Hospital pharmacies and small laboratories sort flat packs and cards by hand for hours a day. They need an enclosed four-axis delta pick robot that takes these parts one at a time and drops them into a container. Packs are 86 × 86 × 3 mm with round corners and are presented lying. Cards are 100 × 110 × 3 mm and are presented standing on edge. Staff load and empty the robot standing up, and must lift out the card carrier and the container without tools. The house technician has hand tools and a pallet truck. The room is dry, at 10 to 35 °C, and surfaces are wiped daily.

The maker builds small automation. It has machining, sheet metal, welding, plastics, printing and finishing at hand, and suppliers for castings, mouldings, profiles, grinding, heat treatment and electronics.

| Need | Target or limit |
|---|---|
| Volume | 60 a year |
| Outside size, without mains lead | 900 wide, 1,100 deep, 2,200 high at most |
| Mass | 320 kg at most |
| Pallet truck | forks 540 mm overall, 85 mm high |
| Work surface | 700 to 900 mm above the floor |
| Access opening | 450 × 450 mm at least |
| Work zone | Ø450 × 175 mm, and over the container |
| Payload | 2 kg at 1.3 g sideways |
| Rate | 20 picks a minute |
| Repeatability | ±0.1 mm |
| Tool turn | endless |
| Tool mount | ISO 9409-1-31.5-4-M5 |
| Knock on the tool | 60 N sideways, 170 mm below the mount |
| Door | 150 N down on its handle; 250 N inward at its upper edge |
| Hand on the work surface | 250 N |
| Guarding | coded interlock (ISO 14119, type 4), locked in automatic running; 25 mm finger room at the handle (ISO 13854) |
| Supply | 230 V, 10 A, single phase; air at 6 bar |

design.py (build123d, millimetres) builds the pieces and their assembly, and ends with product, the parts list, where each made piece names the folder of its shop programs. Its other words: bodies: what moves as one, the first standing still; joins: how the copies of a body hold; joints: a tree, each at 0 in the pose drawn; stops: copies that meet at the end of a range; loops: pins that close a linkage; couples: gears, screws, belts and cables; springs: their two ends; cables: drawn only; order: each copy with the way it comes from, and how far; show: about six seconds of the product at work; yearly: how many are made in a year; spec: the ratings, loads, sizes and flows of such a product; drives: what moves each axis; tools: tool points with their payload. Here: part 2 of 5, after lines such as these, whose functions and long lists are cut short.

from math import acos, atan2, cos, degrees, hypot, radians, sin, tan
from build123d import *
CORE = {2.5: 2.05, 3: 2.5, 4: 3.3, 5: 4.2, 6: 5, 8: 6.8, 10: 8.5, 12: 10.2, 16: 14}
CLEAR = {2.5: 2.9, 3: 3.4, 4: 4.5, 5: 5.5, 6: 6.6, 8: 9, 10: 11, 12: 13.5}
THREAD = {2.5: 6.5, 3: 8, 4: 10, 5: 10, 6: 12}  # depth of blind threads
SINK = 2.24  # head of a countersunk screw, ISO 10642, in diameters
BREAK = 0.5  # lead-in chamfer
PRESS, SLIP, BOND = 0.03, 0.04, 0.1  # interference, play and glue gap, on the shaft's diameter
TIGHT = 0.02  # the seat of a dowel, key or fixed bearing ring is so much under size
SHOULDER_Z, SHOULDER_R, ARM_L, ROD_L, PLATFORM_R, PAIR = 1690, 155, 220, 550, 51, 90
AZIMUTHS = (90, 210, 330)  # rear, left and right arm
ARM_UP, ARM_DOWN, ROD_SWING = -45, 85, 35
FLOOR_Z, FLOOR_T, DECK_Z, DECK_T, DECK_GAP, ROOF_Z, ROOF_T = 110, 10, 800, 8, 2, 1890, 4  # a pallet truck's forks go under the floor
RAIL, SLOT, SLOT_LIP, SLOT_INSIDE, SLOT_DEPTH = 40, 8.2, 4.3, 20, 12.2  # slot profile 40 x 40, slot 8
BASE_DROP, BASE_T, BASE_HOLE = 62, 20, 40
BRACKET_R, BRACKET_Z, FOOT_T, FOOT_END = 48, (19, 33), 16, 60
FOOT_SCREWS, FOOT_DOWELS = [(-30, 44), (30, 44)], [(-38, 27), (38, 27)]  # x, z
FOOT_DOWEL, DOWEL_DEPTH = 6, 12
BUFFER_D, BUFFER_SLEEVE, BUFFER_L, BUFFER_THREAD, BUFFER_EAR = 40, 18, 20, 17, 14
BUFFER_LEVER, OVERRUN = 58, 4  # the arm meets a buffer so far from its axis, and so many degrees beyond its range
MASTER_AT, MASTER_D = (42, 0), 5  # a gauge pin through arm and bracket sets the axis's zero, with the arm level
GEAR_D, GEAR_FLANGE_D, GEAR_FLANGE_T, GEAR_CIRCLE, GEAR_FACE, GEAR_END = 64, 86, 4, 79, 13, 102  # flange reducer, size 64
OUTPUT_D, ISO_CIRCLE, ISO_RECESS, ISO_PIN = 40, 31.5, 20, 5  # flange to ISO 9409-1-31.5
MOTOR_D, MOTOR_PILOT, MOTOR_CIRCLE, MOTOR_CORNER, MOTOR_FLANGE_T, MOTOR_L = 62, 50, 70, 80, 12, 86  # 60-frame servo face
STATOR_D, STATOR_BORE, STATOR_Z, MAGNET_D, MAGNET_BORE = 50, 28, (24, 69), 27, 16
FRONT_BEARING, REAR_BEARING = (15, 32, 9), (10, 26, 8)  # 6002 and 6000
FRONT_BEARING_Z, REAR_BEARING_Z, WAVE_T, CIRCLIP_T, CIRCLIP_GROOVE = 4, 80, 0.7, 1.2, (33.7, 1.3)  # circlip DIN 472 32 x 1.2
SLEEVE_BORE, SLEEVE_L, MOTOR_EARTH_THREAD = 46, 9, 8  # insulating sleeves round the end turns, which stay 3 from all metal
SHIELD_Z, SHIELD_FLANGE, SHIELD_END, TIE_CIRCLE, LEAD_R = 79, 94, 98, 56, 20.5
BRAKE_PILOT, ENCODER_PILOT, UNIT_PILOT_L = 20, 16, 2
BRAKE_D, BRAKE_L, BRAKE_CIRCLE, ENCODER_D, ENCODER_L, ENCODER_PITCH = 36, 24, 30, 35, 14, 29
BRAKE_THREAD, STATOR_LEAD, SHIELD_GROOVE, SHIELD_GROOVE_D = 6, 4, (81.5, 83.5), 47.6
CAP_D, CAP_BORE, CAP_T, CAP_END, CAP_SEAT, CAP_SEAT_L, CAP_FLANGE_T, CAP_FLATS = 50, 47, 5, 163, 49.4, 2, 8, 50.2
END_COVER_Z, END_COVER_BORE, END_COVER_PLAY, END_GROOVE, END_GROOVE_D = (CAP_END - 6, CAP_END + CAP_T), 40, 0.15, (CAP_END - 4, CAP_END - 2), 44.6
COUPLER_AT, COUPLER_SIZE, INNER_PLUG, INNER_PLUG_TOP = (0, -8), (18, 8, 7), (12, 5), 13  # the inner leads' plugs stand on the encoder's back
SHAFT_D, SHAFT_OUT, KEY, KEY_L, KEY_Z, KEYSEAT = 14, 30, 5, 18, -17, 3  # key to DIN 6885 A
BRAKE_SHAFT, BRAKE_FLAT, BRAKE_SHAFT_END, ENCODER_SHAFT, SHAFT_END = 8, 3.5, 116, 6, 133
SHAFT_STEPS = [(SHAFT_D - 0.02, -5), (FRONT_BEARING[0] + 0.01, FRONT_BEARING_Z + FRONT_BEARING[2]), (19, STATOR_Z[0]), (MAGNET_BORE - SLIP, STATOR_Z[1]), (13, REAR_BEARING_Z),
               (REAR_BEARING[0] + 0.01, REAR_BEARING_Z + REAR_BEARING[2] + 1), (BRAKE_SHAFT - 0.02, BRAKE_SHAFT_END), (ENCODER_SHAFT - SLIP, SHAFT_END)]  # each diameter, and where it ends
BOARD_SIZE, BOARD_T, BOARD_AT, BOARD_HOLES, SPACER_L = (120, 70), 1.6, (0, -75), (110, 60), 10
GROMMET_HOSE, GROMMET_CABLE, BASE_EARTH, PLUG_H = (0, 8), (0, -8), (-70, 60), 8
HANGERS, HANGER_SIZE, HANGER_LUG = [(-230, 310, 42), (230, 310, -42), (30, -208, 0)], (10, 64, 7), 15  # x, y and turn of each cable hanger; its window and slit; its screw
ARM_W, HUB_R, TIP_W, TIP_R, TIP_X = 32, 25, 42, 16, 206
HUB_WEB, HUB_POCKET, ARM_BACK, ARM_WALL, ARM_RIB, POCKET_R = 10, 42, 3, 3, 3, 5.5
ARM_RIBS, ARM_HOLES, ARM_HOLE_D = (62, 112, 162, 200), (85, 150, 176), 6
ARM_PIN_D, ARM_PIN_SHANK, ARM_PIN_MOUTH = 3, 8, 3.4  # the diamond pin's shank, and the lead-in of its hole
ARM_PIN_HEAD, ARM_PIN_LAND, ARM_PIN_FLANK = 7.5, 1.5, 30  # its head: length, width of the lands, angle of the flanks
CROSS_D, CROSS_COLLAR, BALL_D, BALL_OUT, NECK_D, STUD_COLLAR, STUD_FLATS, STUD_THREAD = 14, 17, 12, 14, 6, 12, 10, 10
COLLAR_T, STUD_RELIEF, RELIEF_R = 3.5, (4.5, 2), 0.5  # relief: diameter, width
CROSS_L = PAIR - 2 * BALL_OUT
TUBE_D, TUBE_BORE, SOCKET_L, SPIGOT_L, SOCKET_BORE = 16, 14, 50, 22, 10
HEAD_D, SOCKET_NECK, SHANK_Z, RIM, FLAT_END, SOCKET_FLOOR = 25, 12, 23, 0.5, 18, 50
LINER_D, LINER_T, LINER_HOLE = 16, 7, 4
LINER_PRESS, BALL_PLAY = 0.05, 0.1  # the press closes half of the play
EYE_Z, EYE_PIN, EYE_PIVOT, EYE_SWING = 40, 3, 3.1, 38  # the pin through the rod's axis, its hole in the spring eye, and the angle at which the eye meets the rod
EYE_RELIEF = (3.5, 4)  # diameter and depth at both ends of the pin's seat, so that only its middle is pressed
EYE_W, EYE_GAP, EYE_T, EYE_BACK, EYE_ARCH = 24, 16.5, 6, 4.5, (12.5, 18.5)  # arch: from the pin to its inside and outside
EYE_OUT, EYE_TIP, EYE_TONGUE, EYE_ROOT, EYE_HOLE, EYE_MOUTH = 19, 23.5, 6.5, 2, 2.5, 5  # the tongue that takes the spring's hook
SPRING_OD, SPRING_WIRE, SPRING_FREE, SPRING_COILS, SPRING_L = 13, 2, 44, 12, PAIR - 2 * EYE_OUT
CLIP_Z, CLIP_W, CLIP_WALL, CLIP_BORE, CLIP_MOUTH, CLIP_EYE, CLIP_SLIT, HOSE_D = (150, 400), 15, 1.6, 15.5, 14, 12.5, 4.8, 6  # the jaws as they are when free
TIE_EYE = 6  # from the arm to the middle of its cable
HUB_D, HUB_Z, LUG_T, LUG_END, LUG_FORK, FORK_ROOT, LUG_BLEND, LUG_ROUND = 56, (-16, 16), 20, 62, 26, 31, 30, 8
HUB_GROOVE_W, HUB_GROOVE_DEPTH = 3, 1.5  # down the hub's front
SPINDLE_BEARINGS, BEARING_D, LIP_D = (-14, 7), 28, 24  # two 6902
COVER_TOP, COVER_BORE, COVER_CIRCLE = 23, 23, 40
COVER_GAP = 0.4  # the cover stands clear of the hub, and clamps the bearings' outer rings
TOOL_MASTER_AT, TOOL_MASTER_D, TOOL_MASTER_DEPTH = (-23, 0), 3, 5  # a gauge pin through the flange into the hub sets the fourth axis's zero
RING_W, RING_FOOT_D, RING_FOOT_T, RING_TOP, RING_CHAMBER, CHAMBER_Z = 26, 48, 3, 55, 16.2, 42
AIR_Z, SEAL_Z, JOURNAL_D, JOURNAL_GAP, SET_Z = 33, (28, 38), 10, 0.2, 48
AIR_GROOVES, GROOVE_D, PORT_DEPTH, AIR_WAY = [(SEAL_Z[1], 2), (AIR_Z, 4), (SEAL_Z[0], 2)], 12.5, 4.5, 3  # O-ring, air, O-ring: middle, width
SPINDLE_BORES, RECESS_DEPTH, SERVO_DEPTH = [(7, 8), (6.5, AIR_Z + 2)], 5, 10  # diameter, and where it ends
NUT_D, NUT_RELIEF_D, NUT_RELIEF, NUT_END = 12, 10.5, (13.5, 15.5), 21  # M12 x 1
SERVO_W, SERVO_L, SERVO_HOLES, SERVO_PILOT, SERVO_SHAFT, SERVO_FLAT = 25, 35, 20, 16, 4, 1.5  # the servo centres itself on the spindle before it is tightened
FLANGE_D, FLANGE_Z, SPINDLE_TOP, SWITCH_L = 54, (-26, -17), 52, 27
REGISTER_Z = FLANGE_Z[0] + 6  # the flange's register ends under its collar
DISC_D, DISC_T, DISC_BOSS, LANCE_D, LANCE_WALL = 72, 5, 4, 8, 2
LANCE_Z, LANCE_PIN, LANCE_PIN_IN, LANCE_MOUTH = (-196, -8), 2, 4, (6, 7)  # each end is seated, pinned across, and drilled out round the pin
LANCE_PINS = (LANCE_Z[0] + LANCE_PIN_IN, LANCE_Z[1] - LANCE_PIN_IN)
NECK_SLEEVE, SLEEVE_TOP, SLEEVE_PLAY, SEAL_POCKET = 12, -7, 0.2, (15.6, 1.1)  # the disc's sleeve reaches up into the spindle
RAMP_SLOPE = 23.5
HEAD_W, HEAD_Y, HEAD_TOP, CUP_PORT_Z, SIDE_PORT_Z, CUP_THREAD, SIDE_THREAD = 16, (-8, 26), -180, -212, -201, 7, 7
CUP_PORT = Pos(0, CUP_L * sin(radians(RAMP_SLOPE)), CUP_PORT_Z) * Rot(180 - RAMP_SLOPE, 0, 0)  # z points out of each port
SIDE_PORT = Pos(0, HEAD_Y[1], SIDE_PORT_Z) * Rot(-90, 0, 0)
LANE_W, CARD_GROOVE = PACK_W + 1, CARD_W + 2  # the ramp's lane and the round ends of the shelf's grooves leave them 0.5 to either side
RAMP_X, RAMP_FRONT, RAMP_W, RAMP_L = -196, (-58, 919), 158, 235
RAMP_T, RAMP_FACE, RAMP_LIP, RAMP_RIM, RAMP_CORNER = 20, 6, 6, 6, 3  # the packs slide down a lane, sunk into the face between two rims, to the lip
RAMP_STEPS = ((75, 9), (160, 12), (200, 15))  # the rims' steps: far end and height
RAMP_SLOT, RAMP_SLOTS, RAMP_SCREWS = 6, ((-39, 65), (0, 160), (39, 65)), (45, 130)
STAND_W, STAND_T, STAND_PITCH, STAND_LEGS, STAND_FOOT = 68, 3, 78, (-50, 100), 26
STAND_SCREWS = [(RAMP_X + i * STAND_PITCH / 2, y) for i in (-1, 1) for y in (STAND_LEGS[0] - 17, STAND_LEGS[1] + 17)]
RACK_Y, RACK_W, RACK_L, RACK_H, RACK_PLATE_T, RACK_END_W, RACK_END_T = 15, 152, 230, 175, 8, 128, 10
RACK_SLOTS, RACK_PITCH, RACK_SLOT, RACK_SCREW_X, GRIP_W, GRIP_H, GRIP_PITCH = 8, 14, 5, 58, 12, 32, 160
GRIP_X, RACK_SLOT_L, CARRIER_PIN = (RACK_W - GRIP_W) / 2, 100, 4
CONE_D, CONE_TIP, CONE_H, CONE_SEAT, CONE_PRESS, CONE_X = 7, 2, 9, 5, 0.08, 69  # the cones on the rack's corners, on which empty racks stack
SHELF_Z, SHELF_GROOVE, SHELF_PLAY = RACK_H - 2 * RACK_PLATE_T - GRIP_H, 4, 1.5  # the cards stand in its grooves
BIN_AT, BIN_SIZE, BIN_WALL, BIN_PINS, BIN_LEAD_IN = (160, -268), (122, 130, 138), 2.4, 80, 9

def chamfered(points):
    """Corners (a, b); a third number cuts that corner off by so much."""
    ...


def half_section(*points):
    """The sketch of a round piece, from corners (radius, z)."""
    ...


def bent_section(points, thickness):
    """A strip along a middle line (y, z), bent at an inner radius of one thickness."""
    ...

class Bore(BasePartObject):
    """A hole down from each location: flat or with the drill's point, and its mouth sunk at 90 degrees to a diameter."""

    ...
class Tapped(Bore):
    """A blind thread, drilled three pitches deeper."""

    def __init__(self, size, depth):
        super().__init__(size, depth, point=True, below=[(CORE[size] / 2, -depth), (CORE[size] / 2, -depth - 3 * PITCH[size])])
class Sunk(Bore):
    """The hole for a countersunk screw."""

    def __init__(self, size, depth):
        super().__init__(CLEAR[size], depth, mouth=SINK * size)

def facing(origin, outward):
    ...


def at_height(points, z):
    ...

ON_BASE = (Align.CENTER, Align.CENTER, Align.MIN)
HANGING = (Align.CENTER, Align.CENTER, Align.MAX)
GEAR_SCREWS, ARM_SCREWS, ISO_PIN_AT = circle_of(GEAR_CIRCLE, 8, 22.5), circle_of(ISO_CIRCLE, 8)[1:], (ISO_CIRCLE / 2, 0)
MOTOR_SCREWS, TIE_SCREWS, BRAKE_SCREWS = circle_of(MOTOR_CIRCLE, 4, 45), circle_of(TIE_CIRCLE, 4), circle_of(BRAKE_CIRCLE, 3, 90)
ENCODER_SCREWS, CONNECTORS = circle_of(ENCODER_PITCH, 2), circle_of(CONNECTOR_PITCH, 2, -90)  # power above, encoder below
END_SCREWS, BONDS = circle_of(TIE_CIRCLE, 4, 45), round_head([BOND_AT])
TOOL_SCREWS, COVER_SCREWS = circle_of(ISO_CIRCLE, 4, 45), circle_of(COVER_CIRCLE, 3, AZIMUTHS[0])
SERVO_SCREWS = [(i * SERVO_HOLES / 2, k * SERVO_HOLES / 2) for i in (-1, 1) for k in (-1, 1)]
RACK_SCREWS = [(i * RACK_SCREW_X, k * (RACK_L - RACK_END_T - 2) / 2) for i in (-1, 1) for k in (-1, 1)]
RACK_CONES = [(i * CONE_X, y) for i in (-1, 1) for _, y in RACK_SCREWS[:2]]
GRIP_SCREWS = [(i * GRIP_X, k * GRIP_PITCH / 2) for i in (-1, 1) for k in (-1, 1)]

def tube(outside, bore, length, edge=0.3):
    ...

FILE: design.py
def make_drive_bracket():
    with BuildPart() as bracket:
        with BuildSketch(Plane.XY.offset(BRACKET_Z[0])) as outline:
            Circle(BRACKET_R)
            with Locations(BUFFERS[1]):  # an ear for the lower buffer, on two tangents
                Circle(BUFFER_EAR)
            ear = Vector(BUFFERS[1])
            normals = [ear.normalized().rotate(Axis.Z, k * degrees(acos((BRACKET_R - BUFFER_EAR) / ear.length))) for k in (-1, 1)]
            Polygon(normals[0] * BRACKET_R, ear + normals[0] * BUFFER_EAR, ear + normals[1] * BUFFER_EAR, normals[1] * BRACKET_R, align=None)
            Rectangle(2 * BRACKET_R, BASE_DROP, align=(Align.CENTER, Align.MAX))
        extrude(amount=BRACKET_Z[1] - BRACKET_Z[0])
        with Locations((0, -BASE_DROP, BRACKET_Z[0])):
            Box(2 * BRACKET_R, FOOT_T, FOOT_END - BRACKET_Z[0], align=(Align.CENTER, Align.MIN, Align.MIN))
        with Locations((0, 0, BRACKET_Z[1])):
            Bore(GEAR_D, BRACKET_Z[1], mouth=GEAR_D + 2 * BREAK)
        with Locations(*at_height(GEAR_SCREWS, BRACKET_Z[1])):
            Bore(4, BRACKET_Z[1])
        for d, at in ((10, BUFFERS[1]), (MASTER_D, MASTER_AT)):
            with Locations((*at, BRACKET_Z[1])):
                Bore(d, BRACKET_Z[1])
        with Locations(*[facing((x, -BASE_DROP, z), (0, -1, 0)) for x, z in FOOT_SCREWS]):
            Bore(8, FOOT_T)
        with Locations(*[facing((x, -BASE_DROP, z), (0, -1, 0)) for x, z in FOOT_DOWELS]):
            Bore(FOOT_DOWEL - TIGHT, DOWEL_DEPTH, point=True, below=[(2.9, -DOWEL_DEPTH), (2.9, -DOWEL_DEPTH - 1)])
    return bracket.part


def motor_housing_section():
    """The rotor goes in and comes out at the front, with both its bearings; a circlip holds the front one on its shoulder."""
    outside, seat, groove, way_in, stator = MOTOR_D / 2, FRONT_BEARING[1] / 2, CIRCLIP_GROOVE[0] / 2, STATOR_BORE / 2, STATOR_D / 2
    pilot, bearing_end, clip, floor = (MOTOR_PILOT - SLIP) / 2, FRONT_BEARING_Z + FRONT_BEARING[2], FRONT_BEARING_Z - CIRCLIP_GROOVE[1], STATOR_Z[0] - SLEEVE_L
    return half_section((seat, -3, BREAK), (pilot, -3, BREAK), (pilot, 0), (MOTOR_CORNER / 2, 0), (MOTOR_CORNER / 2, MOTOR_FLANGE_T), (outside, MOTOR_FLANGE_T),
                        (outside, MOTOR_L, BREAK), (stator, MOTOR_L, BREAK), (stator, floor), (way_in, floor), (way_in, bearing_end),
                        (seat, bearing_end), (seat, FRONT_BEARING_Z), (groove, FRONT_BEARING_Z), (groove, clip), (seat, clip))


MOTOR_EARTH = Location(Plane((MOTOR_D / 2 + 1, 0, MOTOR_FLANGE_T / 2), x_dir=(0, 0, 1), z_dir=(1, 0, 0)))  # a bare spot on the flange's outer side


def make_motor_housing():
    with BuildPart() as housing:
        revolve(motor_housing_section(), Axis.Z)
        with Locations((0, 0, -3)):
            Box(MOTOR_D + 2, MOTOR_D + 2, 2 * MOTOR_L, align=ON_BASE, mode=Mode.INTERSECT)
        with Locations(*at_height(MOTOR_SCREWS, MOTOR_FLANGE_T)):
            Bore(CLEAR[4], MOTOR_FLANGE_T)
        with Locations(*at_height(TIE_SCREWS, MOTOR_L)):
            Tapped(3, THREAD[3])
        with Locations(MOTOR_EARTH):
            Tapped(5, MOTOR_EARTH_THREAD)
    return housing.part


def make_winding_sleeve():
    """It insulates the end turns from the housing; the front one is also the stator's stop."""
    return tube(STATOR_D - BOND, SLEEVE_BORE, SLEEVE_L)


def make_end_shield():
    spigot, groove, pilot, seat = (STATOR_D - SLIP) / 2, SHIELD_GROOVE_D / 2, (CAP_BORE - SLIP) / 2, REAR_BEARING[1] / 2
    floor = REAR_BEARING_Z + REAR_BEARING[2] + WAVE_T
    with BuildPart() as shield:
        revolve(half_section((seat, SHIELD_Z, BREAK), (spigot, SHIELD_Z, BREAK), (spigot, SHIELD_GROOVE[0]), (groove, SHIELD_GROOVE[0]), (groove, SHIELD_GROOVE[1]), (spigot, SHIELD_GROOVE[1]),
                             (spigot, MOTOR_L), (MOTOR_D / 2, MOTOR_L, BREAK), (MOTOR_D / 2, SHIELD_FLANGE, BREAK), (pilot, SHIELD_FLANGE), (pilot, SHIELD_END, 0.3),
                             (BRAKE_PILOT / 2, SHIELD_END, 0.3), (BRAKE_PILOT / 2, floor), (seat, floor)), Axis.Z)
        with Locations(*at_height(TIE_SCREWS, SHIELD_FLANGE)):
            Bore(CLEAR[3], SHIELD_FLANGE - MOTOR_L)
        with Locations(*at_height(BRAKE_SCREWS, SHIELD_END)):
            Tapped(3, BRAKE_THREAD)
        with Locations((0, -LEAD_R, SHIELD_END)):  # the stator's leads
            Bore(STATOR_LEAD, SHIELD_END - SHIELD_Z)
    return shield.part


def motor_cap_section():
    bore, waist, outside, front, rear = CAP_BORE / 2, CAP_D / 2, MOTOR_D / 2, SHIELD_FLANGE + CAP_T, CAP_END - CAP_FLANGE_T
    return half_section((bore, SHIELD_FLANGE + CAP_SEAT_L), (CAP_SEAT / 2, SHIELD_FLANGE + CAP_SEAT_L), (CAP_SEAT / 2, SHIELD_FLANGE, 0.3), (outside, SHIELD_FLANGE, BREAK),
                        (outside, front), (waist, front), (waist, rear), (outside, rear), (outside, CAP_END, BREAK), (bore, CAP_END, BREAK))


def square_off(start, end):
    """What is milled away to leave the cap's square end, past which the driver reaches the tie screws."""
    with BuildPart() as waste:
        with BuildSketch(Plane.XY.offset(start)):
            Circle(MOTOR_D)
            Rectangle(CAP_FLATS, CAP_FLATS, mode=Mode.SUBTRACT)
        extrude(amount=end - start)
    return waste.part


def make_motor_cap():
    """Open at both ends: the inner leads are plugged together before the end cover goes on."""
    with BuildPart() as cap:
        revolve(motor_cap_section(), Axis.Z)
        add(square_off(CAP_END - CAP_FLANGE_T, CAP_END), mode=Mode.SUBTRACT)
        with Locations(*at_height(TIE_SCREWS, SHIELD_FLANGE + CAP_T)):
            Bore(CLEAR[3], CAP_T)
        with Locations(*at_height(END_SCREWS, CAP_END)):
            Bore(3, CAP_FLANGE_T)
    return cap.part


def end_cover_section():
    (start, end), spigot, groove = END_COVER_Z, (CAP_BORE - END_COVER_PLAY) / 2, END_GROOVE_D / 2
    return half_section((0, CAP_END), (END_COVER_BORE / 2, CAP_END), (END_COVER_BORE / 2, start), (spigot, start, BREAK), (spigot, END_GROOVE[0]), (groove, END_GROOVE[0]),
                        (groove, END_GROOVE[1]), (spigot, END_GROOVE[1]), (spigot, CAP_END), (MOTOR_D / 2, CAP_END), (MOTOR_D / 2, end, BREAK), (0, end))


def make_end_cover():
    with BuildPart() as cover:
        revolve(end_cover_section(), Axis.Z)
        add(square_off(CAP_END, END_COVER_Z[1]), mode=Mode.SUBTRACT)
        for d, points in ((CLEAR[3], END_SCREWS), (12, CONNECTORS)):  # M12 x 1.5
            with Locations(*at_height(points, END_COVER_Z[1])):
                Bore(d, CAP_T)
    return cover.part


def rotor_shaft_section():
    points, start = [(0, -SHAFT_OUT)], -SHAFT_OUT
    for k, (d, end) in enumerate(SHAFT_STEPS):
        if k < 2:  # a chamfer for the reducer's hub, and a cone for bearing and seal
            points += [(d / 2, start + 1.5) if k else (d / 2, start, BREAK), (d / 2, end)]
        else:
            points += [(d / 2, start), (d / 2, end, 0.3)]
        start = end
    return half_section(*points, (0, SHAFT_END))


def make_rotor_shaft():
    with BuildPart() as shaft:
        revolve(rotor_shaft_section(), Axis.Z)
        with BuildSketch(Plane.YZ.offset(SHAFT_D / 2 - KEYSEAT)):
            with Locations((0, KEY_Z)):
                SlotOverall(KEY_L, KEY - TIGHT, rotation=90)
        extrude(amount=KEY, mode=Mode.SUBTRACT)
        with Locations((BRAKE_FLAT, 0, SHIELD_END)):  # drives the brake's hub
            Box(KEY, BRAKE_SHAFT, BRAKE_SHAFT_END - SHIELD_END, align=(Align.MIN, Align.CENTER, Align.MIN), mode=Mode.SUBTRACT)
    return shaft.part


# ================================================================ arms and rods
ARM_TAPER = (HUB_R - TIP_R) / ARM_L


def arm_flank(x):
    """Half the arm's height at x from the shoulder."""
    return (HUB_R - ARM_TAPER * x) / (1 - ARM_TAPER ** 2) ** 0.5


def buffer_at(angle, side):
    """The middle of a buffer that touches the arm's upper (-1) or lower (1) flank at that angle."""
    return tuple(Vector(BUFFER_LEVER, side * (arm_flank(BUFFER_LEVER) + BUFFER_D / 2)).rotate(Axis.Z, angle))[:2]


BUFFERS = [buffer_at(ARM_UP - OVERRUN, -1), buffer_at(ARM_DOWN + OVERRUN, 1)]  # in the base plate's edge, and in the bracket


def arm_outline():
    lean = (1 - ARM_TAPER ** 2) ** 0.5
    hub, tip = Vector(HUB_R * ARM_TAPER, HUB_R * lean), Vector(ARM_L + TIP_R * ARM_TAPER, TIP_R * lean)
    with BuildSketch() as outline:
        with BuildLine():
            ThreePointArc(hub, (-HUB_R, 0), (hub.X, -hub.Y))
            Line((hub.X, -hub.Y), (tip.X, -tip.Y))
            ThreePointArc((tip.X, -tip.Y), (ARM_L + TIP_R, 0), tip)
            Line(tip, hub)
        make_face()
    return outline.sketch


def arm_pockets():
    with BuildSketch() as pockets:
        for a, b in zip(ARM_RIBS, ARM_RIBS[1:]):
            ends = (a + ARM_RIB / 2, b - ARM_RIB / 2)
            Polygon(*[(x, ARM_WALL - arm_flank(x)) for x in ends], *[(x, arm_flank(x) - ARM_WALL) for x in reversed(ends)], align=None)
        fillet(pockets.vertices(), POCKET_R)
    return pockets.sketch


def make_upper_arm():
    with BuildPart() as arm:
        extrude(arm_outline(), TIP_W / 2, both=True)
        with Locations(*[(TIP_X, 0, k * (ARM_W + TIP_W) / 2) for k in (-1, 1)]):
            Box(2 * ARM_L, 3 * HUB_R, TIP_W, align=(Align.MAX, Align.CENTER, Align.CENTER), mode=Mode.SUBTRACT)
        extrude(arm_pockets().moved(Pos(0, 0, ARM_W / 2 - ARM_BACK)), ARM_W, dir=(0, 0, -1), mode=Mode.SUBTRACT)
        with Locations((0, 0, ARM_W / 2)):  # seat on the reducer's output flange
            Bore(OUTPUT_D, ARM_W / 2 - GEAR_FACE, mouth=OUTPUT_D + 2 * BREAK)
        with Locations(facing((0, 0, -ARM_W / 2), (0, 0, -1))):
            Bore(HUB_POCKET, ARM_W / 2 + GEAR_FACE - HUB_WEB)
        with Locations(*at_height(ARM_SCREWS, GEAR_FACE)):
            Bore(CLEAR[5], HUB_WEB)
        with Locations((*ISO_PIN_AT, GEAR_FACE)):
            Bore(ARM_PIN_D - TIGHT, HUB_WEB, mouth=ARM_PIN_MOUTH)
        with Locations((*MASTER_AT, ARM_W / 2)):
            Bore(MASTER_D, ARM_W)
        with Locations((ARM_L, 0, TIP_W / 2)):
            Bore(CROSS_D, TIP_W, mouth=CROSS_COLLAR)
        with Locations(*[facing((x, HUB_R, 0), (0, 1, 0)) for x in ARM_HOLES]):  # for cable ties
            Bore(ARM_HOLE_D, HUB_R)
    return arm.part


def make_cross_bar():
    """Pushed in from +z with retaining compound, until its cone seats."""
    end, seat, collar = CROSS_L / 2, (CROSS_D - SLIP) / 2, CROSS_COLLAR / 2
    with BuildPart() as bar:
        revolve(half_section((0, -end), (seat, -end, BREAK), (seat, TIP_W / 2 - collar + seat), (collar, TIP_W / 2),
                             (collar, TIP_W / 2 + 1), (CROSS_D / 2, TIP_W / 2 + 1), (CROSS_D / 2, end, BREAK), (0, end)), Axis.Z)
        with Locations(Pos(0, 0, end), facing((0, 0, -end), (0, 0, -1))):
            Tapped(6, THREAD[6])
    return bar.part


def ball_stud_section(ball=BALL_D / 2):
    neck, collar, root, relief = NECK_D / 2, STUD_COLLAR / 2, STUD_RELIEF[0] / 2, STUD_RELIEF[1]
    leave = ball * cos(radians(45))  # the neck's cone leaves the ball at 45 degrees
    with BuildSketch(Plane.XZ) as section:
        with BuildLine():
            Polyline((0, BALL_OUT + ball), *chamfered([(0, -STUD_THREAD), (3, -STUD_THREAD, 0.7), (3, -relief), (root, -relief), (root, 0), (collar, 0, 0.3), (collar, COLLAR_T), (neck, COLLAR_T + 2),
                                                       (neck, BALL_OUT - 2 * leave + neck), (leave, BALL_OUT - leave)]))
            ThreePointArc((leave, BALL_OUT - leave), (ball, BALL_OUT), (0, BALL_OUT + ball))
        make_face()
        fillet(section.vertices().filter_by(lambda v: abs(v.X - root) < 0.01), RELIEF_R)
    return section.sketch


def make_ball_stud():
    with BuildPart() as stud:
        revolve(ball_stud_section(), Axis.Z)
        with GridLocations(STUD_FLATS + 2, 0, 2, 1):  # spanner flats
            Box(2, STUD_COLLAR, BALL_OUT - BALL_D / 2, align=ON_BASE, mode=Mode.SUBTRACT)
    return stud.part


def socket_section():
    head, neck, shank, spigot = HEAD_D / 2, SOCKET_NECK / 2, TUBE_D / 2, (TUBE_BORE - 2 * BOND) / 2
    leave, end = head * cos(radians(45)), SOCKET_L + SPIGOT_L
    with BuildSketch(Plane.XZ) as section:
        with BuildLine():
            Polyline((leave, leave), (neck, 2 * leave - neck), (neck, SHANK_Z - 3), (shank, SHANK_Z), (shank, SOCKET_L), (spigot, SOCKET_L),
                     (spigot, end - BREAK), (spigot - BREAK, end), (0, end), (0, -head))
            ThreePointArc((0, -head), (head, 0), (leave, leave))
        make_face()
    return section.sketch


def make_socket():
    """The ball's centre is the origin; the cup opens toward +x, and the tube goes on along z."""
    with BuildPart() as socket:
        revolve(socket_section(), Axis.Z)
        with Locations((0, 0, SOCKET_L + SPIGOT_L)):
            Bore(SOCKET_BORE, SOCKET_L + SPIGOT_L - SOCKET_FLOOR, point=True)
        with Locations((-RIM, 0, FLAT_END)):
            Box(HEAD_D, 2 * HEAD_D, 2 * HEAD_D, align=(Align.MIN, Align.CENTER, Align.MAX), mode=Mode.SUBTRACT)
        with Locations(facing((-RIM, 0, 0), (1, 0, 0))):
            Bore(LINER_D, LINER_T, mouth=LINER_D + 2 * BREAK)
        with Locations(facing((0, TUBE_D / 2, EYE_Z), (0, 1, 0))):
            Bore(EYE_PIN - TIGHT, TUBE_D)
        with Locations(*[facing((0, i * TUBE_D / 2, EYE_Z), (0, i, 0)) for i in (-1, 1)]):
            Bore(*EYE_RELIEF, point=True)
    return socket.part


def make_liner():
    """The ball's centre is the origin, and the seat opens toward +z. Only the spring holds the ball in it, so a crash throws the rod off. A screw in its hole jacks a worn one out."""
    outside, floor = (LINER_D + LINER_PRESS) / 2, -RIM - LINER_T
    with BuildPart() as liner:
        revolve(half_section((LINER_HOLE / 2, floor), (outside, floor, BREAK), (outside, -RIM), (LINER_HOLE / 2, -RIM)), Axis.Z)
        Sphere((BALL_D + BALL_PLAY) / 2, mode=Mode.SUBTRACT)
    return liner.part


def spring_eye_outline():
    with BuildSketch() as outline:
        SlotOverall(2 * EYE_ARCH[1], EYE_W)
        SlotOverall(2 * EYE_TIP, EYE_TONGUE)
        fillet(outline.vertices().filter_by_position(Axis.X, EYE_ARCH[0], EYE_ARCH[1]), EYE_ROOT)
        SlotOverall(2 * EYE_ARCH[0], EYE_GAP, mode=Mode.SUBTRACT)
        Rectangle(EYE_TIP, EYE_GAP, align=(Align.MAX, Align.CENTER), mode=Mode.SUBTRACT)
        split(bisect_by=Plane.YZ.offset(-EYE_BACK))
    return outline.sketch


def make_spring_eye():
    """A stirrup that straddles the socket and swings on its pin, along y. The spring pulls along x."""
    with BuildPart() as eye:
        extrude(spring_eye_outline(), EYE_T / 2, both=True)
        with Locations(facing((0, EYE_W / 2, 0), (0, 1, 0))):
            Bore(EYE_PIVOT, EYE_W)
        with Locations(*[facing((EYE_OUT, 0, i * EYE_T / 2), (0, 0, i)) for i in (-1, 1)]):  # sunk on both sides, for the curve of the hook
            Bore(EYE_HOLE, EYE_T / 2, mouth=EYE_MOUTH)
    return eye.part

def make_rod_spring():
    with BuildPart() as spring:
        Cylinder(SPRING_OD / 2, SPRING_L, align=ON_BASE)
        Cylinder(SPRING_OD / 2 - SPRING_WIRE, SPRING_L, align=ON_BASE, mode=Mode.SUBTRACT)
    return spring.part


def make_hose_clip():
    with BuildPart() as clip:
        with BuildSketch() as outline:
            Circle(CLIP_BORE / 2 + CLIP_WALL)
            with Locations((CLIP_EYE, 0)):
                Circle(HOSE_D / 2 + CLIP_WALL)
            fillet(outline.vertices().filter_by(lambda v: abs(v.Y) > 1), 2.5)
            Circle(CLIP_BORE / 2, mode=Mode.SUBTRACT)
            Polygon((0, CLIP_MOUTH / 2), (-4, CLIP_MOUTH / 2), (-9, CLIP_MOUTH / 2 + 3), (-12, 0), (-9, -CLIP_MOUTH / 2 - 3), (-4, -CLIP_MOUTH / 2), (0, -CLIP_MOUTH / 2), align=None, mode=Mode.SUBTRACT)
            with Locations((CLIP_EYE, 0)):
                Circle(HOSE_D / 2, mode=Mode.SUBTRACT)
                Rectangle(HOSE_D, CLIP_SLIT, align=(Align.MIN, Align.CENTER), mode=Mode.SUBTRACT)
        extrude(amount=CLIP_W / 2, both=True)
    return clip.part


# ================================================================ platform and tool: the origin lies in the plane of the six balls
def platform_outline(forked=True):
    with BuildSketch() as outline:
        with PolarLocations(0, 3, AZIMUTHS[0]):
            Rectangle(LUG_END, TIP_W, align=(Align.MIN, Align.CENTER))
        fillet(outline.vertices().filter_by(lambda v: hypot(v.X, v.Y) < HUB_D / 2), LUG_BLEND)
        if forked:
            with PolarLocations(FORK_ROOT, 3, AZIMUTHS[0]):
                RectangleRounded(LUG_END, LUG_FORK, POCKET_R, align=(Align.MIN, Align.CENTER), mode=Mode.SUBTRACT)
    return outline.sketch


def make_platform():
    with BuildPart() as platform:
        extrude(platform_outline(), LUG_T / 2, both=True)
        fillet(platform.edges().filter_by(Plane.XY).filter_by(lambda e: min(hypot(v.X, v.Y) for v in e.vertices()) > LUG_END), LUG_ROUND)
        with Locations((0, 0, HUB_Z[0])):
            Cylinder(HUB_D / 2, HUB_Z[1] - HUB_Z[0], align=ON_BASE)
        with Locations((0, HUB_GROOVE_DEPTH - HUB_D / 2, HUB_Z[0])):
            Box(HUB_GROOVE_W, HUB_D, HUB_Z[1] - HUB_Z[0], align=(Align.CENTER, Align.MAX, Align.MIN), mode=Mode.SUBTRACT)
        with Locations((0, 0, HUB_Z[1])):
            Bore(BEARING_D, HUB_Z[1] - SPINDLE_BEARINGS[0], mouth=BEARING_D + 2 * BREAK)
            Bore(LIP_D, HUB_Z[1] - HUB_Z[0])
        with Locations(*at_height(COVER_SCREWS, HUB_Z[1])):
            Tapped(3, THREAD[3])
        with Locations(facing((*TOOL_MASTER_AT, HUB_Z[0]), (0, 0, -1))):
            Bore(TOOL_MASTER_D, TOOL_MASTER_DEPTH, point=True, below=[(1.4, -TOOL_MASTER_DEPTH), (1.4, -TOOL_MASTER_DEPTH - 1)])
        with Locations(*[lug(a) * Pos(0, 0, TIP_W / 2) for a in AZIMUTHS]):
            Bore(CROSS_D, TIP_W, mouth=CROSS_COLLAR)
    return platform.part


def make_bearing_cover():
    pilot, bottom, flange = (BEARING_D - SLIP) / 2, SPINDLE_BEARINGS[1] + 7, HUB_Z[1] + COVER_GAP
    with BuildPart() as cover:
        revolve(half_section((COVER_BORE / 2, bottom), (pilot, bottom, 0.3), (pilot, flange), (HUB_D / 2, flange, BREAK), (HUB_D / 2, COVER_TOP, 1), (COVER_BORE / 2, COVER_TOP, 0.3)), Axis.Z)
        with Locations(*at_height(COVER_SCREWS, COVER_TOP)):
            Bore(CLEAR[3], COVER_TOP - HUB_Z[1])
    return cover.part


def air_ring_section():
    bore, pilot, foot, body = JOURNAL_D / 2 + JOURNAL_GAP, (COVER_BORE - SLIP) / 2, COVER_TOP + RING_FOOT_T, RING_W / 2 + 4
    inside = [p for z, w in AIR_GROOVES for p in ((bore, z + w / 2), (GROOVE_D / 2, z + w / 2), (GROOVE_D / 2, z - w / 2), (bore, z - w / 2))]
    return half_section((bore, COVER_TOP - 1.5, BREAK), (pilot, COVER_TOP - 1.5, 0.3), (pilot, COVER_TOP), (RING_FOOT_D / 2, COVER_TOP), (RING_FOOT_D / 2, foot, BREAK), (body, foot),
                        (body, RING_TOP), (RING_CHAMBER / 2, RING_TOP, 0.3), (RING_CHAMBER / 2, CHAMBER_Z), (bore, CHAMBER_Z), *inside)


def make_air_ring():
    foot = COVER_TOP + RING_FOOT_T
    with BuildPart() as ring:
        revolve(air_ring_section(), Axis.Z)
        with BuildSketch(Plane.XY.offset(foot)):
            Circle(RING_FOOT_D / 2)
            Rectangle(RING_W, RING_W, mode=Mode.SUBTRACT)
        extrude(amount=RING_TOP - foot, mode=Mode.SUBTRACT)
        with Locations(*at_height(COVER_SCREWS, foot)):
            Bore(CLEAR[3], RING_FOOT_T)
        with Locations(*at_height(SERVO_SCREWS, RING_TOP)):
            Tapped(2.5, THREAD[2.5])
        with Locations(*[facing((i * RING_W / 2, 0, AIR_Z), (i, 0, 0)) for i in (-1, 1)]):  # M5 ports for the hose and the vacuum switch
            Bore(5, PORT_DEPTH, below=[(CORE[5] / 2, -PORT_DEPTH), (CORE[5] / 2, -RING_W / 2)])
        with Locations(facing((0, RING_W / 2, SET_Z), (0, 1, 0))):  # for the set screw's key
            Bore(CLEAR[4], RING_W / 2)
    return ring.part


def make_spindle():
    """Its flange is to ISO 9409-1-31.5-4-M5: register 40 h8, recess 20 H7, pin hole 5 H7."""
    bottom, floor, seat, journal = FLANGE_Z[0], FLANGE_Z[0] + RECESS_DEPTH, 7.5, JOURNAL_D / 2
    room, pocket = (NECK_SLEEVE + SLEEVE_PLAY) / 2, floor + SEAL_POCKET[1]
    with BuildPart() as spindle:
        revolve(half_section((0, SLEEVE_TOP + 1), (room, SLEEVE_TOP + 1), (room, pocket, 0.3), (SEAL_POCKET[0] / 2, pocket), (SEAL_POCKET[0] / 2, floor),
                             (ISO_RECESS / 2, floor), (ISO_RECESS / 2, bottom, BREAK), (OUTPUT_D / 2, bottom, BREAK), (OUTPUT_D / 2, REGISTER_Z),
                             (FLANGE_D / 2, REGISTER_Z, BREAK), (FLANGE_D / 2, FLANGE_Z[1], BREAK), (9.5, FLANGE_Z[1]),
                             (9.5, SPINDLE_BEARINGS[0]), (seat, SPINDLE_BEARINGS[0]), (seat, NUT_RELIEF[0], BREAK), *[(NUT_RELIEF_D / 2, z) for z in NUT_RELIEF],
                             (NUT_D / 2, NUT_RELIEF[1]), (NUT_D / 2, NUT_END, 0.7), (journal, NUT_END), (journal, SPINDLE_TOP, BREAK), (0, SPINDLE_TOP)), Axis.Z)
        with Locations(facing((0, 0, floor), (0, 0, -1))):  # the air's way
            for d, end in SPINDLE_BORES:
                Bore(d, end - floor, point=True)
        with Locations(facing((journal, 0, AIR_Z), (1, 0, 0))):
            Bore(AIR_WAY, JOURNAL_D)
        with Locations((0, 0, SPINDLE_TOP)):
            Bore(SERVO_SHAFT + TIGHT, SERVO_DEPTH, point=True)
        with Locations(facing((0, journal, SET_Z), (0, 1, 0))):
            Bore(3, journal)
        for d, points in ((5, TOOL_SCREWS), (ISO_PIN, [ISO_PIN_AT]), (TOOL_MASTER_D, [TOOL_MASTER_AT])):
            with Locations(*at_height(points, FLANGE_Z[1])):
                Bore(d, FLANGE_Z[1] - bottom)
    return spindle.part


def spacer_length():
    return SPINDLE_BEARINGS[1] - SPINDLE_BEARINGS[0] - 7


def make_inner_spacer():
    return tube(18.5, 15.1, spacer_length())


def make_outer_spacer():
    return tube(BEARING_D - 0.1, LIP_D, spacer_length())


def make_tool_disc():
    """Its seat, three diameters long, takes the lance's bending; a cross pin takes pull and torque, and retaining compound seals it."""
    top, bottom, spigot, lance, air = FLANGE_Z[0], FLANGE_Z[0] - DISC_T, (ISO_RECESS - SLIP) / 2, (LANCE_D + SLIP) / 2, LANCE_MOUTH[0] / 2
    face = top + RECESS_DEPTH - 0.1
    with BuildPart() as disc:
        revolve(half_section((lance, bottom - DISC_BOSS, 0.3), (7, bottom - DISC_BOSS, 1), (7, bottom), (DISC_D / 2, bottom, BREAK), (DISC_D / 2, top, BREAK), (spigot, top), (spigot, face, BREAK),
                             (NECK_SLEEVE / 2, face), (NECK_SLEEVE / 2, SLEEVE_TOP, BREAK), (air, SLEEVE_TOP), (air, LANCE_Z[1]), (lance, LANCE_Z[1])), Axis.Z)
        with Locations(*[facing((x, y, bottom), (0, 0, -1)) for x, y in TOOL_SCREWS]):
            Sunk(5, DISC_T)
        for d, at, mouth in ((ARM_PIN_D - TIGHT, ISO_PIN_AT, ARM_PIN_MOUTH), (CLEAR[TOOL_MASTER_D], TOOL_MASTER_AT, 0)):
            with Locations((*at, top)):
                Bore(d, DISC_T, mouth=mouth)
        with Locations(facing((NECK_SLEEVE / 2, 0, LANCE_PINS[1]), (1, 0, 0))):
            Bore(LANCE_PIN - TIGHT, NECK_SLEEVE)
    return disc.part


def make_lance():
    with BuildPart() as lance:
        with BuildSketch(Plane.XY.offset(LANCE_Z[0])):
            Circle(LANCE_D / 2)
            Circle(LANCE_D / 2 - LANCE_WALL, mode=Mode.SUBTRACT)
        extrude(amount=LANCE_Z[1] - LANCE_Z[0])
        with Locations(facing((0, 0, LANCE_Z[0]), (0, 0, -1)), Pos(0, 0, LANCE_Z[1])):  # the air passes the pins
            Bore(*LANCE_MOUTH, point=True)
        with Locations(*[facing((LANCE_D / 2, 0, z), (1, 0, 0)) for z in LANCE_PINS]):
            Bore(LANCE_PIN + TIGHT, LANCE_D)
    return lance.part


def tool_head_outline():
    port, slope = CUP_PORT.position, tan(radians(RAMP_SLOPE))
    with BuildSketch(Plane.YZ) as outline:
        Polygon(*chamfered([*[(y, port.Z + (port.Y - y) * slope) for y in HEAD_Y], (HEAD_Y[1], HEAD_TOP, 12), (HEAD_Y[0], HEAD_TOP)]), align=None)
    return outline.sketch


def make_tool_head():
    """The side port's core hole runs on across the cup's port to the lance."""
    with BuildPart() as head:
        extrude(tool_head_outline(), HEAD_W / 2, both=True)
        with Locations((0, 0, HEAD_TOP)):
            seat, air = LANCE_Z[0] - HEAD_TOP, LANCE_D / 2 - LANCE_WALL
            Bore(LANCE_D + SLIP, -seat, point=True, mouth=LANCE_D + 2 * BREAK, below=[(air, seat), (air, SIDE_PORT_Z - HEAD_TOP)])
        with Locations(CUP_PORT):
            Tapped(8, CUP_THREAD)
        with Locations(SIDE_PORT):
            Bore(5, SIDE_THREAD, point=True, below=[(CORE[5] / 2, -SIDE_THREAD), (CORE[5] / 2, -HEAD_Y[1] - 1)])
        with Locations(facing((HEAD_W / 2, 0, LANCE_PINS[0]), (1, 0, 0))):
            Bore(LANCE_PIN - TIGHT, HEAD_W)
    return head.part


# ================================================================ carriers
def ramp_face(width=RAMP_W - 2 * RAMP_RIM):
    """From the lip upward, and open at the top."""
    with BuildSketch() as face:
        with Locations((0, RAMP_LIP)):
            RectangleRounded(width, RAMP_L + 5, RAMP_CORNER, align=(Align.CENTER, Align.MIN))
    return face.sketch


def make_ramp():
    """y runs up the slope from the lip; the underside is z = 0."""
    with BuildPart() as ramp:
        with BuildSketch() as outline:
            Rectangle(RAMP_W, RAMP_L, align=(Align.CENTER, Align.MIN))
            for x, length in RAMP_SLOTS:
                with Locations((x, RAMP_L)):
                    SlotOverall(2 * length, RAMP_SLOT, rotation=90, mode=Mode.SUBTRACT)
            fillet(outline.vertices().group_by(Axis.Y)[-1], 5)
        extrude(amount=RAMP_T)
        extrude(ramp_face().moved(Pos(0, 0, RAMP_STEPS[0][1])), RAMP_T, mode=Mode.SUBTRACT)
        extrude(ramp_face(LANE_W).moved(Pos(0, 0, RAMP_FACE)), RAMP_T, mode=Mode.SUBTRACT)
        for end, height in RAMP_STEPS:
            with Locations((0, RAMP_LIP, height)):
                Box(RAMP_W, end - RAMP_LIP, RAMP_T, align=(Align.CENTER, Align.MIN, Align.MIN), mode=Mode.SUBTRACT)
        with Locations((0, RAMP_STEPS[-1][0], RAMP_FACE)):  # the fingers have no rim
            Box(RAMP_W, RAMP_L, RAMP_T, align=(Align.CENTER, Align.MIN, Align.MIN), mode=Mode.SUBTRACT)
        with Locations(*[(0, y, RAMP_FACE) for y in RAMP_SCREWS]):
            with GridLocations(STAND_PITCH, 0, 2, 1):
                Sunk(3, RAMP_FACE)
    return ramp.part


def ramp_stand_line():
    """The middle line of the strip, as (y, height over the deck)."""
    def under_ramp(y):
        return RAMP_FRONT[1] - DECK_Z + (y - RAMP_FRONT[0]) * tan(radians(RAMP_SLOPE)) - STAND_T / 2 / cos(radians(RAMP_SLOPE))

    front, rear = STAND_LEGS
    return [(front - STAND_FOOT, STAND_T / 2), (front, STAND_T / 2), (front, under_ramp(front)), (rear, under_ramp(rear)), (rear, STAND_T / 2), (rear + STAND_FOOT, STAND_T / 2)]


def make_ramp_stand():
    with BuildPart() as stand:
        extrude(bent_section(ramp_stand_line(), STAND_T), STAND_W / 2, both=True)
        with Locations(*[(0, y, STAND_T) for _, y in STAND_SCREWS[:2]]):
            Bore(CLEAR[5], STAND_T)
        with Locations(*[Pos(0, RAMP_FRONT[0], RAMP_FRONT[1] - DECK_Z) * Rot(RAMP_SLOPE, 0, 0) * Pos(0, y, 0) for y in RAMP_SCREWS]):
            Bore(3, STAND_T)
    return stand.part


def make_rack_plate():
    with BuildPart() as plate:
        with BuildSketch():
            RectangleRounded(RACK_W, RACK_L, 3)
            with GridLocations(RACK_PITCH, 0, RACK_SLOTS, 1):
                SlotOverall(RACK_L - 2 * RACK_END_T, RACK_SLOT, rotation=90, mode=Mode.SUBTRACT)
        extrude(amount=RACK_PLATE_T)
        with Locations(*at_height(RACK_SCREWS + GRIP_SCREWS, RACK_PLATE_T)):
            Sunk(4, RACK_PLATE_T)
        with Locations(*at_height(RACK_CONES, RACK_PLATE_T)):
            Bore(CONE_SEAT, RACK_PLATE_T)
    return plate.part


def rack_cone_section():
    shank, end = (CONE_SEAT + CONE_PRESS) / 2, 1 - RACK_PLATE_T
    return half_section((0, end), (shank, end, BREAK), (shank, 0), (CONE_D / 2, 0), (CONE_D / 2, 1), (CONE_TIP / 2, CONE_H), (0, CONE_H))


def make_rack_cone():
    with BuildPart() as cone:
        revolve(rack_cone_section(), Axis.Z)
    return cone.part


def make_rack_end():
    height = RACK_H - 2 * RACK_PLATE_T
    with BuildPart() as end:
        with BuildSketch():
            Rectangle(RACK_END_W, height, align=(Align.CENTER, Align.MIN))
            with Locations((0, height)):
                with GridLocations(RACK_PITCH, 0, RACK_SLOTS, 1):
                    SlotOverall(2 * RACK_SLOT_L, RACK_SLOT, rotation=90, mode=Mode.SUBTRACT)
        extrude(amount=RACK_END_T / 2, both=True)
        with Locations(*[facing((i * RACK_SCREW_X, y, 0), (0, k, 0)) for i in (-1, 1) for y, k in ((0, -1), (height, 1))]):
            Tapped(4, THREAD[4])
    return end.part


def make_rack_grip():
    with BuildPart() as grip:
        Box(GRIP_W, RACK_L, GRIP_H, align=HANGING)
        with Locations(*[facing((0, k * GRIP_PITCH / 2, z), (0, 0, way)) for k in (-1, 1) for z, way in ((0, 1), (-GRIP_H, -1))]):
            Tapped(4, THREAD[4])
    return grip.part


def make_rack_shelf():
    """The rack's floor, under its grips: a groove below each slot holds a card's foot, and its ends are the card's stops."""
    inside = RACK_L - 2 * (RACK_END_T + 1 + SHELF_PLAY)
    with BuildPart() as shelf:
        with BuildSketch():
            RectangleRounded(RACK_W, RACK_L, 3)
            with GridLocations(0, inside + RACK_L, 1, 2):
                RectangleRounded(RACK_END_W + 2 * SHELF_PLAY, RACK_L, 3.5, mode=Mode.SUBTRACT)
        extrude(amount=RACK_PLATE_T)
        with BuildSketch(Plane.XY.offset(RACK_PLATE_T)):
            with GridLocations(RACK_PITCH, 0, RACK_SLOTS, 1):
                SlotOverall(CARD_GROOVE, RACK_SLOT, rotation=90)
        extrude(amount=-SHELF_GROOVE, mode=Mode.SUBTRACT)
        with Locations(*[facing((x, y, 0), (0, 0, -1)) for x, y in GRIP_SCREWS]):
            Sunk(4, RACK_PLATE_T)
    return shelf.part


def make_bin():
    with BuildPart() as box:
        with BuildSketch():
            RectangleRounded(*BIN_SIZE[:2], 6)
        extrude(amount=BIN_SIZE[2])
        with BuildSketch(Plane.XY.offset(2 * BIN_WALL)):
            RectangleRounded(BIN_SIZE[0] - 2 * BIN_WALL, BIN_SIZE[1] - 2 * BIN_WALL, 6 - BIN_WALL)
        extrude(amount=BIN_SIZE[2], mode=Mode.SUBTRACT)
        with Locations(*[facing((i * BIN_PINS / 2, 0, 0), (0, 0, -1)) for i in (-1, 1)]):  # cones lead it onto its pins
            Bore(CLEAR[4], 2 * BIN_WALL, mouth=BIN_LEAD_IN)
    return box.part


def make_head_board():
    with BuildPart() as board:
        with BuildSketch():
            Rectangle(*BOARD_SIZE)
            with GridLocations(*BOARD_HOLES, 2, 2):
                Circle(3.2 / 2, mode=Mode.SUBTRACT)
        extrude(amount=BOARD_T)
    return board.part


# ================================================================ bought: fasteners and bearings
def screw(standard, d, length):
    key = {"ISO4762": {2.5: 2, 3: 2.5, 4: 3, 5: 4, 6: 5, 8: 6, 10: 8, 12: 10}, "ISO4026": {3: 1.5}}.get(standard, {3: 2, 4: 2.5, 5: 3, 6: 4, 8: 5, 10: 6, 12: 8})[d]
    if standard == "ISO4762":
        r = {2.5: 4.5, 3: 5.5, 4: 7, 5: 8.5, 6: 10, 8: 13, 10: 16, 12: 18}[d] / 2
        head, top, deep = [(d / 2, 0), (r, 0), (r, d, d / 10)], d, 0.55 * d
    elif standard == "ISO7380":
        head, top, deep = [(d / 2, 0), (0.95 * d, 0), (0.95 * d, 0.1 * d), (0.84 * d, 0.26 * d), (0.65 * d, 0.43 * d), (0.4 * d, 0.55 * d)], 0.55 * d, 0.33 * d
    elif standard == "ISO10642":
        head, top, deep = [(d / 2, (1 - SINK) * d / 2), (SINK * d / 2, 0)], 0, 0.44 * d
    else:
        head, top, deep = [(d / 2, 0)], 0, 0.65 * d
    with BuildPart() as piece:
        revolve(half_section((0, -length), (d / 2, -length, min(0.12 * d, 0.6)), *head, (0, top)), Axis.Z)
        with BuildSketch(Plane.XY.offset(top)):
            RegularPolygon(key / 2, 6, major_radius=False)
        extrude(amount=-deep, mode=Mode.SUBTRACT)
    return piece.part


def nut(d, flats, height):
    with BuildPart() as piece:
        with BuildSketch():
            RegularPolygon(flats / 2, 6, major_radius=False)
        extrude(amount=height)
        revolve(half_section((d / 2, 0), (flats / 2, 0), (0.6 * flats, 0.08 * flats), (0.6 * flats, height - 0.08 * flats), (flats / 2, height), (d / 2, height)), Axis.Z, mode=Mode.INTERSECT)
    return piece.part


def with_flats(body, flats, bore, start, end):
    """A round part with a hexagon for the spanner."""
    with BuildPart() as piece:
        add(body)
        with BuildSketch(Plane.XY.offset(start)):
            RegularPolygon(flats / 2, 6, major_radius=False)
            Circle(bore / 2, mode=Mode.SUBTRACT)
        extrude(amount=end - start)
    return piece.part


def turned(*points):
    with BuildPart() as piece:
        revolve(half_section(*points), Axis.Z)
    return piece.part


def ring(outside, bore, start, end):
    return turned((bore / 2, start), (outside / 2, start), (outside / 2, end), (bore / 2, end))


def dowel(d, length):
    return turned((0, 0), (d / 2, 0, d / 10), (d / 2, length, d / 10), (0, length))


def bearing(bore, outside, width):
    split = bore + 0.32 * (outside - bore)
    return ring(split, bore, 0, width), tube(outside, split + 0.6, width)


def o_ring(bore, cord):
    with BuildPart() as piece:
        Torus((bore + cord) / 2, cord / 2)
    return piece.part


def make_slot_nut():
    """The profile's face is z = 0, and the slot runs along x. Its sprung ball presses on the slot's floor, so it stays where it is put."""
    side = [(3.9, -1.5), (3.9, -SLOT_LIP), (6.8, -SLOT_LIP), (6.8, -7), (4.8, -9)]
    with BuildPart() as piece:
        with BuildSketch(Plane.YZ):
            Polygon(*side, *[(-y, z) for y, z in reversed(side)], align=None)
        extrude(amount=10, both=True)
        Bore(5, SLOT_DEPTH)
        with Locations((6.5, 0, 2.5 - SLOT_DEPTH)):
            Sphere(2.5)
    return piece.part


def gland(d, flats, height):
    with BuildPart() as piece:
        revolve(half_section((d / 4 + 0.25, -8), (d / 2, -8), (d / 2, 5.5), (0.56 * flats, 5.5), (0.56 * flats, height, 2.4), (d / 4 + 0.25, height)), Axis.Z)
        with BuildSketch():
            RegularPolygon(flats / 2, 6, major_radius=False)
            Circle(d / 2, mode=Mode.SUBTRACT)
        extrude(amount=3.5)
    return piece.part


def cable_bush(length):
    hole = CLEAR[8] / 2 + 0.15
    return turned((2.75, -length), (hole, -length, 0.5), (hole, 0), (6, 0), (6, 1.5, 0.5), (2.75, 1.5))


def make_grommet():
    hole = BASE_HOLE / 2 + 0.3
    with BuildPart() as grommet:
        revolve(half_section((0, -BASE_T), (hole, -BASE_T, 1), (hole, 0), (hole + 3, 0), (hole + 3, 2, 1), (0, 2)), Axis.Z)
        with Locations(*at_height([GROMMET_HOSE, GROMMET_CABLE], 2)):
            Bore(HOSE_D, BASE_T + 2)
    return grommet.part


def make_cable_hanger():
    """It hangs from z = 0, and the cables run along y. They are laid in through the slit in its side."""
    width, height, slit = HANGER_SIZE
    with BuildPart() as hanger:
        with BuildSketch(Plane.XZ):
            with Locations((0, -height / 2 - 3)):
                RectangleRounded(width + 6, height + 6, 5)
                RectangleRounded(width, height, 2, mode=Mode.SUBTRACT)
            with Locations((0, -6)):
                Rectangle(width, slit, align=Align.MAX, mode=Mode.SUBTRACT)
            Rectangle(HANGER_LUG + 6, 3, align=(Align.MIN, Align.MAX))
        extrude(amount=6, both=True)
        with Locations((HANGER_LUG, 0, 0)):
            Bore(CLEAR[5], 3)
    return hanger.part


def make_arm_tie():
    """Its saddle lies on z = 0, its arrowhead goes down through the wall, and the cable runs along x."""
    stem, under = ARM_HOLE_D / 2 - 0.1, -ARM_WALL - 0.4
    with BuildPart() as tie:
        revolve(half_section((0, under - 3), (2, under - 3), (stem + 0.6, under), (stem, under), (stem, 0), (4.5, 0), (4.5, 2), (0, 2)), Axis.Z)
        with BuildSketch(Plane.YZ):
            with Locations((0, TIE_EYE)):
                Circle(HOSE_D / 2 + 1.3)
                Circle(HOSE_D / 2, mode=Mode.SUBTRACT)
        extrude(amount=2.4, both=True)
    return tie.part


def make_board_spacer():
    with BuildPart() as spacer:
        with BuildSketch():
            RegularPolygon(5.5 / 2, 6, major_radius=False)
        extrude(amount=SPACER_L)
        Cylinder(1.5, 6, align=HANGING)
        with Locations((0, 0, SPACER_L)):
            Bore(3, 7)
    return spacer.part


# ================================================================ bought: drive parts
def make_reducer_housing():
    flange, adapter = BRACKET_Z[1], GEAR_END - 20
    with BuildPart() as housing:
        revolve(half_section((OUTPUT_D / 2 + 0.05, BRACKET_Z[0]), (GEAR_D / 2, BRACKET_Z[0], BREAK), (GEAR_D / 2, flange), (GEAR_FLANGE_D / 2, flange), (GEAR_FLANGE_D / 2, flange + GEAR_FLANGE_T, BREAK),
                             (GEAR_D / 2, flange + GEAR_FLANGE_T), (GEAR_D / 2, adapter), (MOTOR_CORNER / 2, adapter), (MOTOR_CORNER / 2, GEAR_END), (MOTOR_PILOT / 2, GEAR_END, BREAK),
                             (MOTOR_PILOT / 2, GEAR_END - 4), (13.05, GEAR_END - 4), (13.05, 70), (17, 70), (17, 63), (27, 63), (27, 25), (OUTPUT_D / 2 + 0.05, 25)), Axis.Z)
        with BuildSketch(Plane.XY.offset(adapter)):
            Circle(MOTOR_CORNER)
            Rectangle(MOTOR_D + 2, MOTOR_D + 2, mode=Mode.SUBTRACT)
        extrude(amount=GEAR_END - adapter, mode=Mode.SUBTRACT)
        with Locations(*at_height(GEAR_SCREWS, flange + GEAR_FLANGE_T)):
            Bore(CLEAR[4], GEAR_FLANGE_T)
        with Locations(*at_height(MOTOR_SCREWS, GEAR_END)):
            Bore(4, 11)
    return housing.part


def make_reducer_output():
    with BuildPart() as carrier:
        revolve(half_section((0, GEAR_FACE + 4), (ISO_RECESS / 2, GEAR_FACE + 4), (ISO_RECESS / 2, GEAR_FACE), (OUTPUT_D / 2, GEAR_FACE, BREAK), (OUTPUT_D / 2, 25.1),
                             (26.95, 25.1), (26.95, 62.9), (6.5, 62.9), (6.5, 45), (0, 45)), Axis.Z)
        with Locations(*[facing((x, y, GEAR_FACE), (0, 0, -1)) for x, y in ARM_SCREWS + [ISO_PIN_AT]]):
            Bore(5, 8)
    return carrier.part


def make_reducer_input():
    with BuildPart() as hub:
        revolve(half_section((0, 46), (6, 46), (6, 63.2), (16.9, 63.2), (16.9, 69.9), (13, 69.9), (13, GEAR_END - 5), (SHAFT_D / 2, GEAR_END - 5, BREAK),
                             (SHAFT_D / 2, GEAR_END - SHAFT_OUT - 1), (0, GEAR_END - SHAFT_OUT - 1)), Axis.Z)
        with Locations((0, 0, GEAR_END - SHAFT_OUT - 1)):
            Box(SHAFT_D / 2 + 2.3, KEY, SHAFT_OUT, align=(Align.MIN, Align.CENTER, Align.MIN), mode=Mode.SUBTRACT)
    return hub.part


def diamond_pin(length):
    """For a flange's 5 H7 hole, on a shank of that length. Pressed home with its lands across the line to the axis, it only clocks the arm or the tool disc, which its seat centres."""
    shank, head, slope = ARM_PIN_D / 2, (ISO_PIN - SLIP) / 2, tan(radians(ARM_PIN_FLANK))
    tip = (head ** 2 - (ARM_PIN_LAND / 2) ** 2) ** 0.5 + ARM_PIN_LAND / 2 / slope
    with BuildPart() as pin:
        revolve(half_section((0, -length), (shank, -length, BREAK), (shank, 0), (head, 0), (head, ARM_PIN_HEAD, BREAK), (0, ARM_PIN_HEAD)), Axis.Z)
        with BuildSketch():
            Circle(ISO_PIN)
            Polygon((tip * slope, 0), (0, tip), (-tip * slope, 0), (0, -tip), align=None, mode=Mode.SUBTRACT)
        extrude(amount=ARM_PIN_HEAD, mode=Mode.SUBTRACT)
    return pin.part


def make_stator():
    bore, outside, (start, end) = STATOR_BORE / 2, (STATOR_D - SLIP) / 2, STATOR_Z
    return turned((bore, start), (bore + 1, start), (bore + 1, start - 6, 1.5), (outside - 2.5, start - 6, 1.5), (outside - 2.5, start), (outside, start),
                  (outside, end), (outside - 2.5, end), (outside - 2.5, end + 5, 1.5), (bore + 1, end + 5, 1.5), (bore + 1, end), (bore, end))


def make_key():
    with BuildPart() as key:
        with BuildSketch(Plane.YZ):
            SlotOverall(KEY_L, KEY, rotation=90)
        extrude(amount=KEY)
    return key.part


def make_brake_body():
    """Its pilot centres it in the end shield, and its back centres the encoder."""
    pilot, seat = (BRAKE_PILOT - TIGHT) / 2, ENCODER_PILOT / 2
    with BuildPart() as brake:
        revolve(half_section((7.5, -UNIT_PILOT_L), (pilot, -UNIT_PILOT_L, 0.3), (pilot, 0), (BRAKE_D / 2, 0), (BRAKE_D / 2, BRAKE_L, BREAK), (seat, BRAKE_L, 0.3), (seat, BRAKE_L - 3),
                             (5, BRAKE_L - 3), (5, 11.2), (7.5, 11.2), (7.5, 5.2), (12.5, 5.2), (12.5, 1.8), (7.5, 1.8)), Axis.Z)
        with Locations(*at_height(BRAKE_SCREWS, BRAKE_L)):
            Bore(6.4, 4, below=[(CLEAR[3] / 2, -4), (CLEAR[3] / 2, -BRAKE_L)])
        with Locations(*at_height(ENCODER_SCREWS, BRAKE_L)):
            Bore(3, 8)
    return brake.part


def make_brake_disc():
    with BuildPart() as disc:
        revolve(half_section((0, 0.5), (7, 0.5), (7, 2), (12, 2), (12, 5), (7, 5), (7, 11), (0, 11)), Axis.Z)
        with BuildSketch():
            Circle(BRAKE_SHAFT / 2)
            with Locations((BRAKE_FLAT, 0)):
                Rectangle(KEY, BRAKE_SHAFT, align=(Align.MIN, Align.CENTER), mode=Mode.SUBTRACT)
        extrude(amount=BRAKE_L, mode=Mode.SUBTRACT)
    return disc.part


def make_encoder_body():
    pilot = (ENCODER_PILOT - TIGHT) / 2
    with BuildPart() as encoder:
        revolve(half_section((5.5, -UNIT_PILOT_L), (pilot, -UNIT_PILOT_L, 0.3), (pilot, 0), (ENCODER_D / 2, 0), (ENCODER_D / 2, ENCODER_L, BREAK), (0, ENCODER_L), (0, 12), (11.5, 12),
                             (11.5, 7.8), (5.5, 7.8)), Axis.Z)
        with Locations((*CONNECTORS[1], ENCODER_L)):  # keyed socket
            Box(14, 7, 5, align=ON_BASE)
            Box(*INNER_PLUG, 5, align=ON_BASE, mode=Mode.SUBTRACT)
        with Locations(*at_height(ENCODER_SCREWS, ENCODER_L)):
            Bore(CLEAR[3], ENCODER_L)
    return encoder.part


def inner_plug(floor):
    with BuildPart() as plug:
        with Locations((0, 0, floor)):
            Box(INNER_PLUG[0], INNER_PLUG[1] + PRESS, INNER_PLUG_TOP - floor, align=ON_BASE)
    return plug.part


def make_coupler():
    with BuildPart() as coupler:
        Box(*COUPLER_SIZE, align=ON_BASE)
        with Locations((0, 0, 2)):
            Box(*INNER_PLUG, COUPLER_SIZE[2], align=ON_BASE, mode=Mode.SUBTRACT)
    return coupler.part


def make_circlip():
    with BuildPart() as clip:
        with BuildSketch():
            Circle(CIRCLIP_GROOVE[0] / 2)
            Circle(CIRCLIP_GROOVE[0] / 2 - 3, mode=Mode.SUBTRACT)
            Rectangle(8, CIRCLIP_GROOVE[0], align=(Align.CENTER, Align.MIN), mode=Mode.SUBTRACT)
        extrude(amount=-CIRCLIP_T)
    return clip.part
